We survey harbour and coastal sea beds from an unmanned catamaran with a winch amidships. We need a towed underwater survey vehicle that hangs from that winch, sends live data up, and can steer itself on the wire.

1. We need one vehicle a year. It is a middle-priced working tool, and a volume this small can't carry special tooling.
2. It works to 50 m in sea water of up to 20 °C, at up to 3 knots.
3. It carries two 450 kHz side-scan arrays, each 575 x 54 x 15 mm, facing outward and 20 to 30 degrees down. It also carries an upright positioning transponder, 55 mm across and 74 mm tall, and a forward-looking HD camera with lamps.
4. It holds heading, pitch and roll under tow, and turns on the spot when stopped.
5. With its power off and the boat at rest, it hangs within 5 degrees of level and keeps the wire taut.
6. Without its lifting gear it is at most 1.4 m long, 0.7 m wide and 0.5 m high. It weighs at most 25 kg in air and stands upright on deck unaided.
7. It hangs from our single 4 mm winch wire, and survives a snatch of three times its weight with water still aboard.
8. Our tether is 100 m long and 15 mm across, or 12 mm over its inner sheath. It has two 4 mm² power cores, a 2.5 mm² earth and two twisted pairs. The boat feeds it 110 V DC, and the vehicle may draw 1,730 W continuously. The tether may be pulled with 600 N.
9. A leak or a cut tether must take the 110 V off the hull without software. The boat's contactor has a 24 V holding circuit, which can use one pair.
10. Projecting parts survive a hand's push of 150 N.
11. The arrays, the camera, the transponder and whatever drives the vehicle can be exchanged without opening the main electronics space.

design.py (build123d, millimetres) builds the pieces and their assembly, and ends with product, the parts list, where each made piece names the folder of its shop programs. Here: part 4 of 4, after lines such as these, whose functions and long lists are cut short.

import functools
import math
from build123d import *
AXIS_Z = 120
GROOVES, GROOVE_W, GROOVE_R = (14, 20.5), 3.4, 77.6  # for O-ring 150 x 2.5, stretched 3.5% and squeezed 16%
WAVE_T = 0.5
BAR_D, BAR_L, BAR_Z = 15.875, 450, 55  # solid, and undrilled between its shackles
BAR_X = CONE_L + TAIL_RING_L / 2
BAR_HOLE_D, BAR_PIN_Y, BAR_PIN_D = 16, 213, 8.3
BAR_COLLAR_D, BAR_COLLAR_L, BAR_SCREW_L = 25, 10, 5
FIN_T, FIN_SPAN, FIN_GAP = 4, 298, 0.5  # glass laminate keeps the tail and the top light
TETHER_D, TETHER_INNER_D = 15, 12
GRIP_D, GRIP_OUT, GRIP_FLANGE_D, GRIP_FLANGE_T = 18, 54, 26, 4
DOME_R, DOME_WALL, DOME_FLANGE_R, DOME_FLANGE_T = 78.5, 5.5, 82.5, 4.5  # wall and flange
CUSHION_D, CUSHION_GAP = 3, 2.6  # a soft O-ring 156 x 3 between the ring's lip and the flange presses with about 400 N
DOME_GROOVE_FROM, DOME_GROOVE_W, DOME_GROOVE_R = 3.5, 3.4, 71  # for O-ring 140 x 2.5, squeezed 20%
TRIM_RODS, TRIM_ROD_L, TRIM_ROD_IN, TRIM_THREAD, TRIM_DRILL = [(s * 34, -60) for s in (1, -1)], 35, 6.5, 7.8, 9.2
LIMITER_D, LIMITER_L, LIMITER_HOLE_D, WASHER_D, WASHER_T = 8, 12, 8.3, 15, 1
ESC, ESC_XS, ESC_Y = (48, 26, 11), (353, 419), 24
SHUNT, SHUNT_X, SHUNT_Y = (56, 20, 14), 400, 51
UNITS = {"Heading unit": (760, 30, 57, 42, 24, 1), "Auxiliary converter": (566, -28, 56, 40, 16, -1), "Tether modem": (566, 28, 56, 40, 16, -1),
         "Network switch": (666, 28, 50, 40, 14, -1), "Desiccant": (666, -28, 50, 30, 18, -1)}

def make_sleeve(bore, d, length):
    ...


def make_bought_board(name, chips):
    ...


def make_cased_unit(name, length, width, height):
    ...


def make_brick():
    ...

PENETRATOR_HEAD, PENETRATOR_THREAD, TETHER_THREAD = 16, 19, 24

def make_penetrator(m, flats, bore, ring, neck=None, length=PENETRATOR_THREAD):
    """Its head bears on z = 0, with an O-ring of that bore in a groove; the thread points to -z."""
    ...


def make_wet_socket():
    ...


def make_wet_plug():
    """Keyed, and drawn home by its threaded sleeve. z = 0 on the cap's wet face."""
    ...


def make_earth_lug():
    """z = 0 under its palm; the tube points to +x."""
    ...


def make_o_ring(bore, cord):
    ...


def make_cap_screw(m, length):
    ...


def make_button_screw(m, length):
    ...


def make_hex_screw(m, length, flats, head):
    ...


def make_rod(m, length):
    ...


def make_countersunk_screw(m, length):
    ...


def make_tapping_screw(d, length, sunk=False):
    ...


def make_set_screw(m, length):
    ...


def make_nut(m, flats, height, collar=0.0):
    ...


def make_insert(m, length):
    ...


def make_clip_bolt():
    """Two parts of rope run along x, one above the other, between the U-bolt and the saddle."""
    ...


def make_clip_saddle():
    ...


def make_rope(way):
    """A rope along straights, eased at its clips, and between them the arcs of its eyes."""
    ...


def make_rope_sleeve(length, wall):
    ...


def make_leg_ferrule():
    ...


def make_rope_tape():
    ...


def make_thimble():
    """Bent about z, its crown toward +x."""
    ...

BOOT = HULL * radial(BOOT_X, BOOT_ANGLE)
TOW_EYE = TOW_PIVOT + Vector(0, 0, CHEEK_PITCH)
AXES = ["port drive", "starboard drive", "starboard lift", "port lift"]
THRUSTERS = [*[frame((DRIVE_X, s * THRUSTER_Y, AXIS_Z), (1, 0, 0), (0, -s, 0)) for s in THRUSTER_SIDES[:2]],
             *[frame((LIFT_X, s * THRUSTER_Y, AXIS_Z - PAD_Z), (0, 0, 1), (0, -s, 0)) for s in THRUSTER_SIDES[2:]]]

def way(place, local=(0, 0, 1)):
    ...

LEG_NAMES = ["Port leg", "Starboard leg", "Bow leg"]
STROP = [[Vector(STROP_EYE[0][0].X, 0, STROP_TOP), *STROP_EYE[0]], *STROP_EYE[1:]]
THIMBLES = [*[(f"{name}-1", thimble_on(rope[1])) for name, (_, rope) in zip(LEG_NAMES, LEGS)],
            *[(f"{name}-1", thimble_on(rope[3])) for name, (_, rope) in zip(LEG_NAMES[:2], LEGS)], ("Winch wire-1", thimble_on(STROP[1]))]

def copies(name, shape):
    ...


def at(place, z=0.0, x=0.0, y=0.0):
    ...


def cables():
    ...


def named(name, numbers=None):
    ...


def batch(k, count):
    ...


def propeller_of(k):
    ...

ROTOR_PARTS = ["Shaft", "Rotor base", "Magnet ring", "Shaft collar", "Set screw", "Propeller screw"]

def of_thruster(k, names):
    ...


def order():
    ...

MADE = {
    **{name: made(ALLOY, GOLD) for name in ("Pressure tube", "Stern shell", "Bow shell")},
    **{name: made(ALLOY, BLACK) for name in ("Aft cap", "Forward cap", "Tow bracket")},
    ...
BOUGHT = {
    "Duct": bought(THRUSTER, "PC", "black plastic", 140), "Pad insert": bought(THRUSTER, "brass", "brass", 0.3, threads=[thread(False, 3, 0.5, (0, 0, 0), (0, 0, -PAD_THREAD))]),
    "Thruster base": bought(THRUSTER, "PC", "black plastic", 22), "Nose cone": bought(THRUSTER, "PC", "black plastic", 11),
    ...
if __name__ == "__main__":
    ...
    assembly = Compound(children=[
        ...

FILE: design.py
        *copies("Winch wire", make_rope(STROP)),  # Winch wire
        *copies("Clip bolt", make_clip_bolt()),  # Clip bolt
        *copies("Clip saddle", make_clip_saddle()),  # Clip saddle
        *copies("Clip nut", make_nut(4, 7, 3.2, 1.8)),  # Clip nut
        *copies("Rope tape", make_rope_tape()),  # Rope tape
        *copies("Leg ferrule", make_leg_ferrule()),  # Leg ferrule
        *copies("Thimble", make_thimble()),  # Thimble
        *copies("Ferrule", make_rope_sleeve(20, 3)),  # Ferrule
        *copies("Main converter", make_brick()),  # Main converter
        *copies("Speed controller", make_cased_unit("ESC", *ESC)),  # Speed controller
        *copies("Shunt regulator", make_cased_unit("Shunt", *SHUNT)),  # Shunt regulator
        *copies("Computer", make_bought_board("Computer", [(0, -6, 26, 26, 8)])),  # Computer
        *copies("Sonar board", make_bought_board("Sonar board", [(0, 0, 18, 18, 2), (0, 26, 20, 16, 12), (0, -26, 20, 16, 12)])),  # Sonar board
        *copies("Heading unit", make_cased_unit("Heading unit", *UNITS["Heading unit"][2:5])),  # Heading unit
        *copies("Auxiliary converter", make_cased_unit("Auxiliary converter", *UNITS["Auxiliary converter"][2:5])),  # Auxiliary converter
        *copies("Tether modem", make_cased_unit("Tether modem", *UNITS["Tether modem"][2:5])),  # Tether modem
        *copies("Network switch", make_cased_unit("Network switch", *UNITS["Network switch"][2:5])),  # Network switch
        *copies("Desiccant", make_cased_unit("Desiccant", *UNITS["Desiccant"][2:5])),  # Desiccant
        *copies("Motor socket", make_wet_socket()),  # Motor socket
        *copies("Motor plug", make_wet_plug()),  # Motor plug
        *copies("Signal socket", make_wet_socket()),  # Signal socket
        *copies("Signal plug", make_wet_plug()),  # Signal plug
        *copies("Penetrator", make_penetrator(10, 16, 6.2, 11)),  # Penetrator
        *copies("Depth sensor", make_penetrator(10, 16, 0, 11)),  # Depth sensor
        *copies("Vacuum plug", make_penetrator(10, 16, 0, 11)),  # Vacuum plug
        *copies("Tether penetrator", make_penetrator(20, 30, TETHER_INNER_D + 0.2, 22, length=TETHER_THREAD)),  # Tether penetrator
        *copies("Cap seal", make_o_ring(2 * GROOVE_R, 2.45)),  # Cap seal
        *copies("Dome seal", make_o_ring(2 * DOME_GROOVE_R, 2.5)),  # Dome seal
        *copies("Dome cushion", make_o_ring(2 * DOME_R, CUSHION_D)),  # Dome cushion
        *copies("Port seal", make_o_ring(11, 1.5)),  # Port seal
        *copies("Tether seal", make_o_ring(22, 1.5)),  # Tether seal
        *copies("Port nut", make_nut(10, 16, 5)),  # Port nut
        *copies("Tether nut", make_nut(20, 30, 10)),  # Tether nut
        *copies("Earth lug", make_earth_lug()),  # Earth lug
        *copies("Earth washer", make_sleeve(4.3, 9, WAVE_T)),  # Earth washer
        *copies("Earth screw", make_button_screw(4, 8)),  # Earth screw
        *copies("Tow nut", make_nut(6, 10, 5.2, 1.8)),  # Tow nut
        *copies("Hull screw", make_countersunk_screw(4, 10)),  # Hull screw
        *copies("Tail screw", make_countersunk_screw(4, 12)),  # Tail screw
        *copies("Nut bar screw", make_countersunk_screw(4, 12)),  # Nut bar screw
        *copies("Clamp screw", make_countersunk_screw(4, 10)),  # Clamp screw
        *copies("Clamp bolt", make_cap_screw(4, 45)),  # Clamp bolt
        *copies("Anode screw", make_button_screw(5, 16)),  # Anode screw
        *copies("Anode bolt", make_button_screw(5, 20)),  # Anode bolt
        *copies("Lock screw", make_button_screw(3, 10)),  # Lock screw
        *copies("Bar screw", make_set_screw(4, BAR_SCREW_L)),  # Bar screw
        *copies("Trim rod", make_rod(5, TRIM_ROD_L)),  # Trim rod
        *copies("Trim nut", make_nut(5, 8, 4.7, 1.5)),  # Trim nut
        *copies("Fin screw", make_tapping_screw(4.2, 22)),  # Fin screw
        *copies("Cone screw", make_cap_screw(4, 45)),  # Cone screw
        *copies("Camera screw", make_button_screw(3, 8)),  # Camera screw
        *copies("Bracket screw", make_button_screw(5, 16)),  # Bracket screw
        *copies("Tow bolt", make_cap_screw(6, 25)),  # Tow bolt
        *copies("Beacon screw", make_cap_screw(4, 10)),  # Beacon screw
        *copies("Collar screw", make_button_screw(3, 8)),  # Collar screw
        *copies("Saddle sleeve", make_sleeve(5.3, LIMITER_D, LIMITER_L)),  # Saddle sleeve
        *copies("Saddle washer", make_sleeve(5.3, WASHER_D, WASHER_T)),  # Saddle washer
        *copies("Saddle screw", make_cap_screw(5, 25)),  # Saddle screw
        *copies("Rail screw", make_button_screw(4, 10)),  # Rail screw
        *copies("Array screw", make_button_screw(4, 10)),  # Array screw
        *copies("Keel screw", make_button_screw(4, 10)),  # Keel screw
        *copies("Post screw", make_button_screw(4, 10)),  # Post screw
        *copies("Pad screw", make_hex_screw(3, 10, 5.5, 2)),  # Pad screw
        *copies("Arm screw", make_tapping_screw(2.9, 13, sunk=True)),  # Arm screw
        *copies("Nose screw", make_tapping_screw(2.9, 13)),  # Nose screw
        *copies("Propeller screw", make_button_screw(3, 6)),  # Propeller screw
        *copies("Shelf screw", make_cap_screw(4, 16)),  # Shelf screw
        *copies("Tray screw", make_cap_screw(4, 12)),  # Tray screw
        *copies("Ring screw", make_cap_screw(4, 12)),  # Ring screw
        *copies("Converter screw", make_cap_screw(3, 18)),  # Converter screw
        *copies("Board screw", make_button_screw(3, 6)),  # Board screw
        *copies("Unit screw", make_cap_screw(3, 10)),  # Unit screw
        *copies("Cone insert", make_insert(4, 8)),  # Cone insert
        *copies("Saddle insert", make_insert(4, 6)),  # Saddle insert
        *copies("Ring insert", make_insert(4, 6)),  # Ring insert
        *copies("Clamp insert", make_insert(4, 6)),  # Clamp insert
    ])
    product = {
        "name": "Towed survey vehicle with four thrusters",
        "yearly": 1,
        "pieces": {**{name: {"folder": name.lower().replace(" ", "_"), **piece} for name, piece in MADE.items()}, **BOUGHT},
        "bodies": {"hull": ["Pressure tube-1"], **{f"{axis} rotor": [propeller_of(k), *of_thruster(k, ROTOR_PARTS)] for k, axis in enumerate(AXES)}},
        "joins": [
            # the knurled inserts are melted in
            *[[insert, host, "press"] for k, host in enumerate(("Tether clamp-1", "Clamp cap-1")) for insert in named("Clamp insert", batch(k, 2))],
            *[[insert, host, "press"] for k, host in enumerate(("Rear saddle-1", "Front saddle-1")) for insert in named("Saddle insert", batch(k, 6))],
            *[[insert, f"Tray ring-{k + 1}", "press"] for k in range(2) for insert in named("Ring insert", batch(k, 2))],
            *[[insert, "Tail cone-1", "press"] for insert in named("Cone insert")],
            ["Keel weight-1", "Front saddle-1", "glue"], ["Grip potting-1", "Tether grip-1", "glue"], ["Tether boot-1", "Tether grip-1", "glue"],
            *[[grommet, "Bow shell-1", "snap"] for grommet in (*named("Grommet"), "Belly grommet-2")], ["Belly grommet-1", "Stern shell-1", "snap"], *[[tie, rail, "snap"] for tie, rail in zip(named("Lead tie"), ("Port rail-1", "Starboard rail-1"))], ["Leak probe-1", "Tray ring-1", "glue"],
            # each rope is an eye round its bar, closed by a ferrule, and can't come off
            *[[f"{name}-1", "Master shackle-1", "linked"] for name in LEG_NAMES], *[[f"{name}-1", foot, "linked"] for name, foot in zip(LEG_NAMES, named("Shackle"))],
            ["Bow leg-1", "Tow sheave-1", "tie"], ["Winch wire-1", "Shackle pin-3", "linked"], ["Ferrule-1", "Winch wire-1", "crimp"],
            *[[rope, thimble, "tie"] for thimble, (rope, _) in zip(named("Thimble"), THIMBLES)], *[[f"Leg ferrule-{k + 1}", f"{LEG_NAMES[k // 2]}-1", "crimp"] for k in range(6)],
            *[[f"Clip bolt-{k + 1}", f"{LEG_NAMES[k // 2]}-1", "clamp"] for k in range(6)], *[[f"Rope tape-{k + 1}", f"{LEG_NAMES[k // 2]}-1", "tie"] for k in range(4)],
        ],
        "joints": [{"name": axis, "type": "hinge", "on": "hull", "moves": f"{axis} rotor", "at": list(place.position), "axis": list(way(place))} for axis, place in zip(AXES, THRUSTERS)],
        "drives": [{"joint": axis, "by": [f"Stator-{k + 1}", f"Magnet ring-{k + 1}"], "rated": 0.5, "peak": 0.6, "speed": 21000, "brake": False} for k, axis in enumerate(AXES)],
        "cables": cables(),
        "order": order(),
        "show": [
            {"move": {"port drive": -1080, "starboard drive": 1080}, "seconds": 1.5, "steady": True},
            {"move": {"port drive": -360, "starboard drive": 1800}, "seconds": 1.5, "steady": True},
            {"move": {"port lift": 1080, "starboard lift": -1080}, "seconds": 1.5, "steady": True},
            {"move": {"port drive": -1440, "starboard drive": 2880, "port lift": 360, "starboard lift": -360}, "seconds": 1.5, "steady": True},
        ],
        # With the bridle slack, the keel weight and the keel bars right it.
        # On the taut wire it hangs level. Under tow the drive thrusters carry the drag, and the lift thrusters trim pitch and roll by the heading unit.
        "spec": {"grams": 20700, "volts": 110, "watts": 1730, "ip": 68, "depth_m": 50, "loads": [
            # a snatch of three times its weight on the bridle as it leaves the sea with 9 litres in its shells, a pull on the tether, a hand on a duct and a wing, and full thrust
            {"on": "Tow sheave-1", "newtons": 705, "way": [-0.8, 0, 0.6], "at": list(TOW_EYE)},
            {"on": "Crossbar-1", "newtons": 370, "way": [0.72, -0.32, 0.61], "at": [BAR_X, BAR_PIN_Y, AXIS_Z + BAR_Z]},
            {"on": "Tether grip-1", "newtons": 600, "way": list(way(BOOT)), "at": list(at(BOOT, 0, -GRIP_D / 2))},
            {"on": "Duct-2", "newtons": 150, "way": [0, 0, -1]}, {"on": "Fin-2", "newtons": 150, "way": [0, 0, -1], "at": [35, -FIN_SPAN + 5, AXIS_Z]},
            {"on": "Duct-1", "newtons": 50, "way": [1, 0, 0]}, {"on": "Duct-4", "newtons": 50, "way": [0, 0, 1]}]},
    }
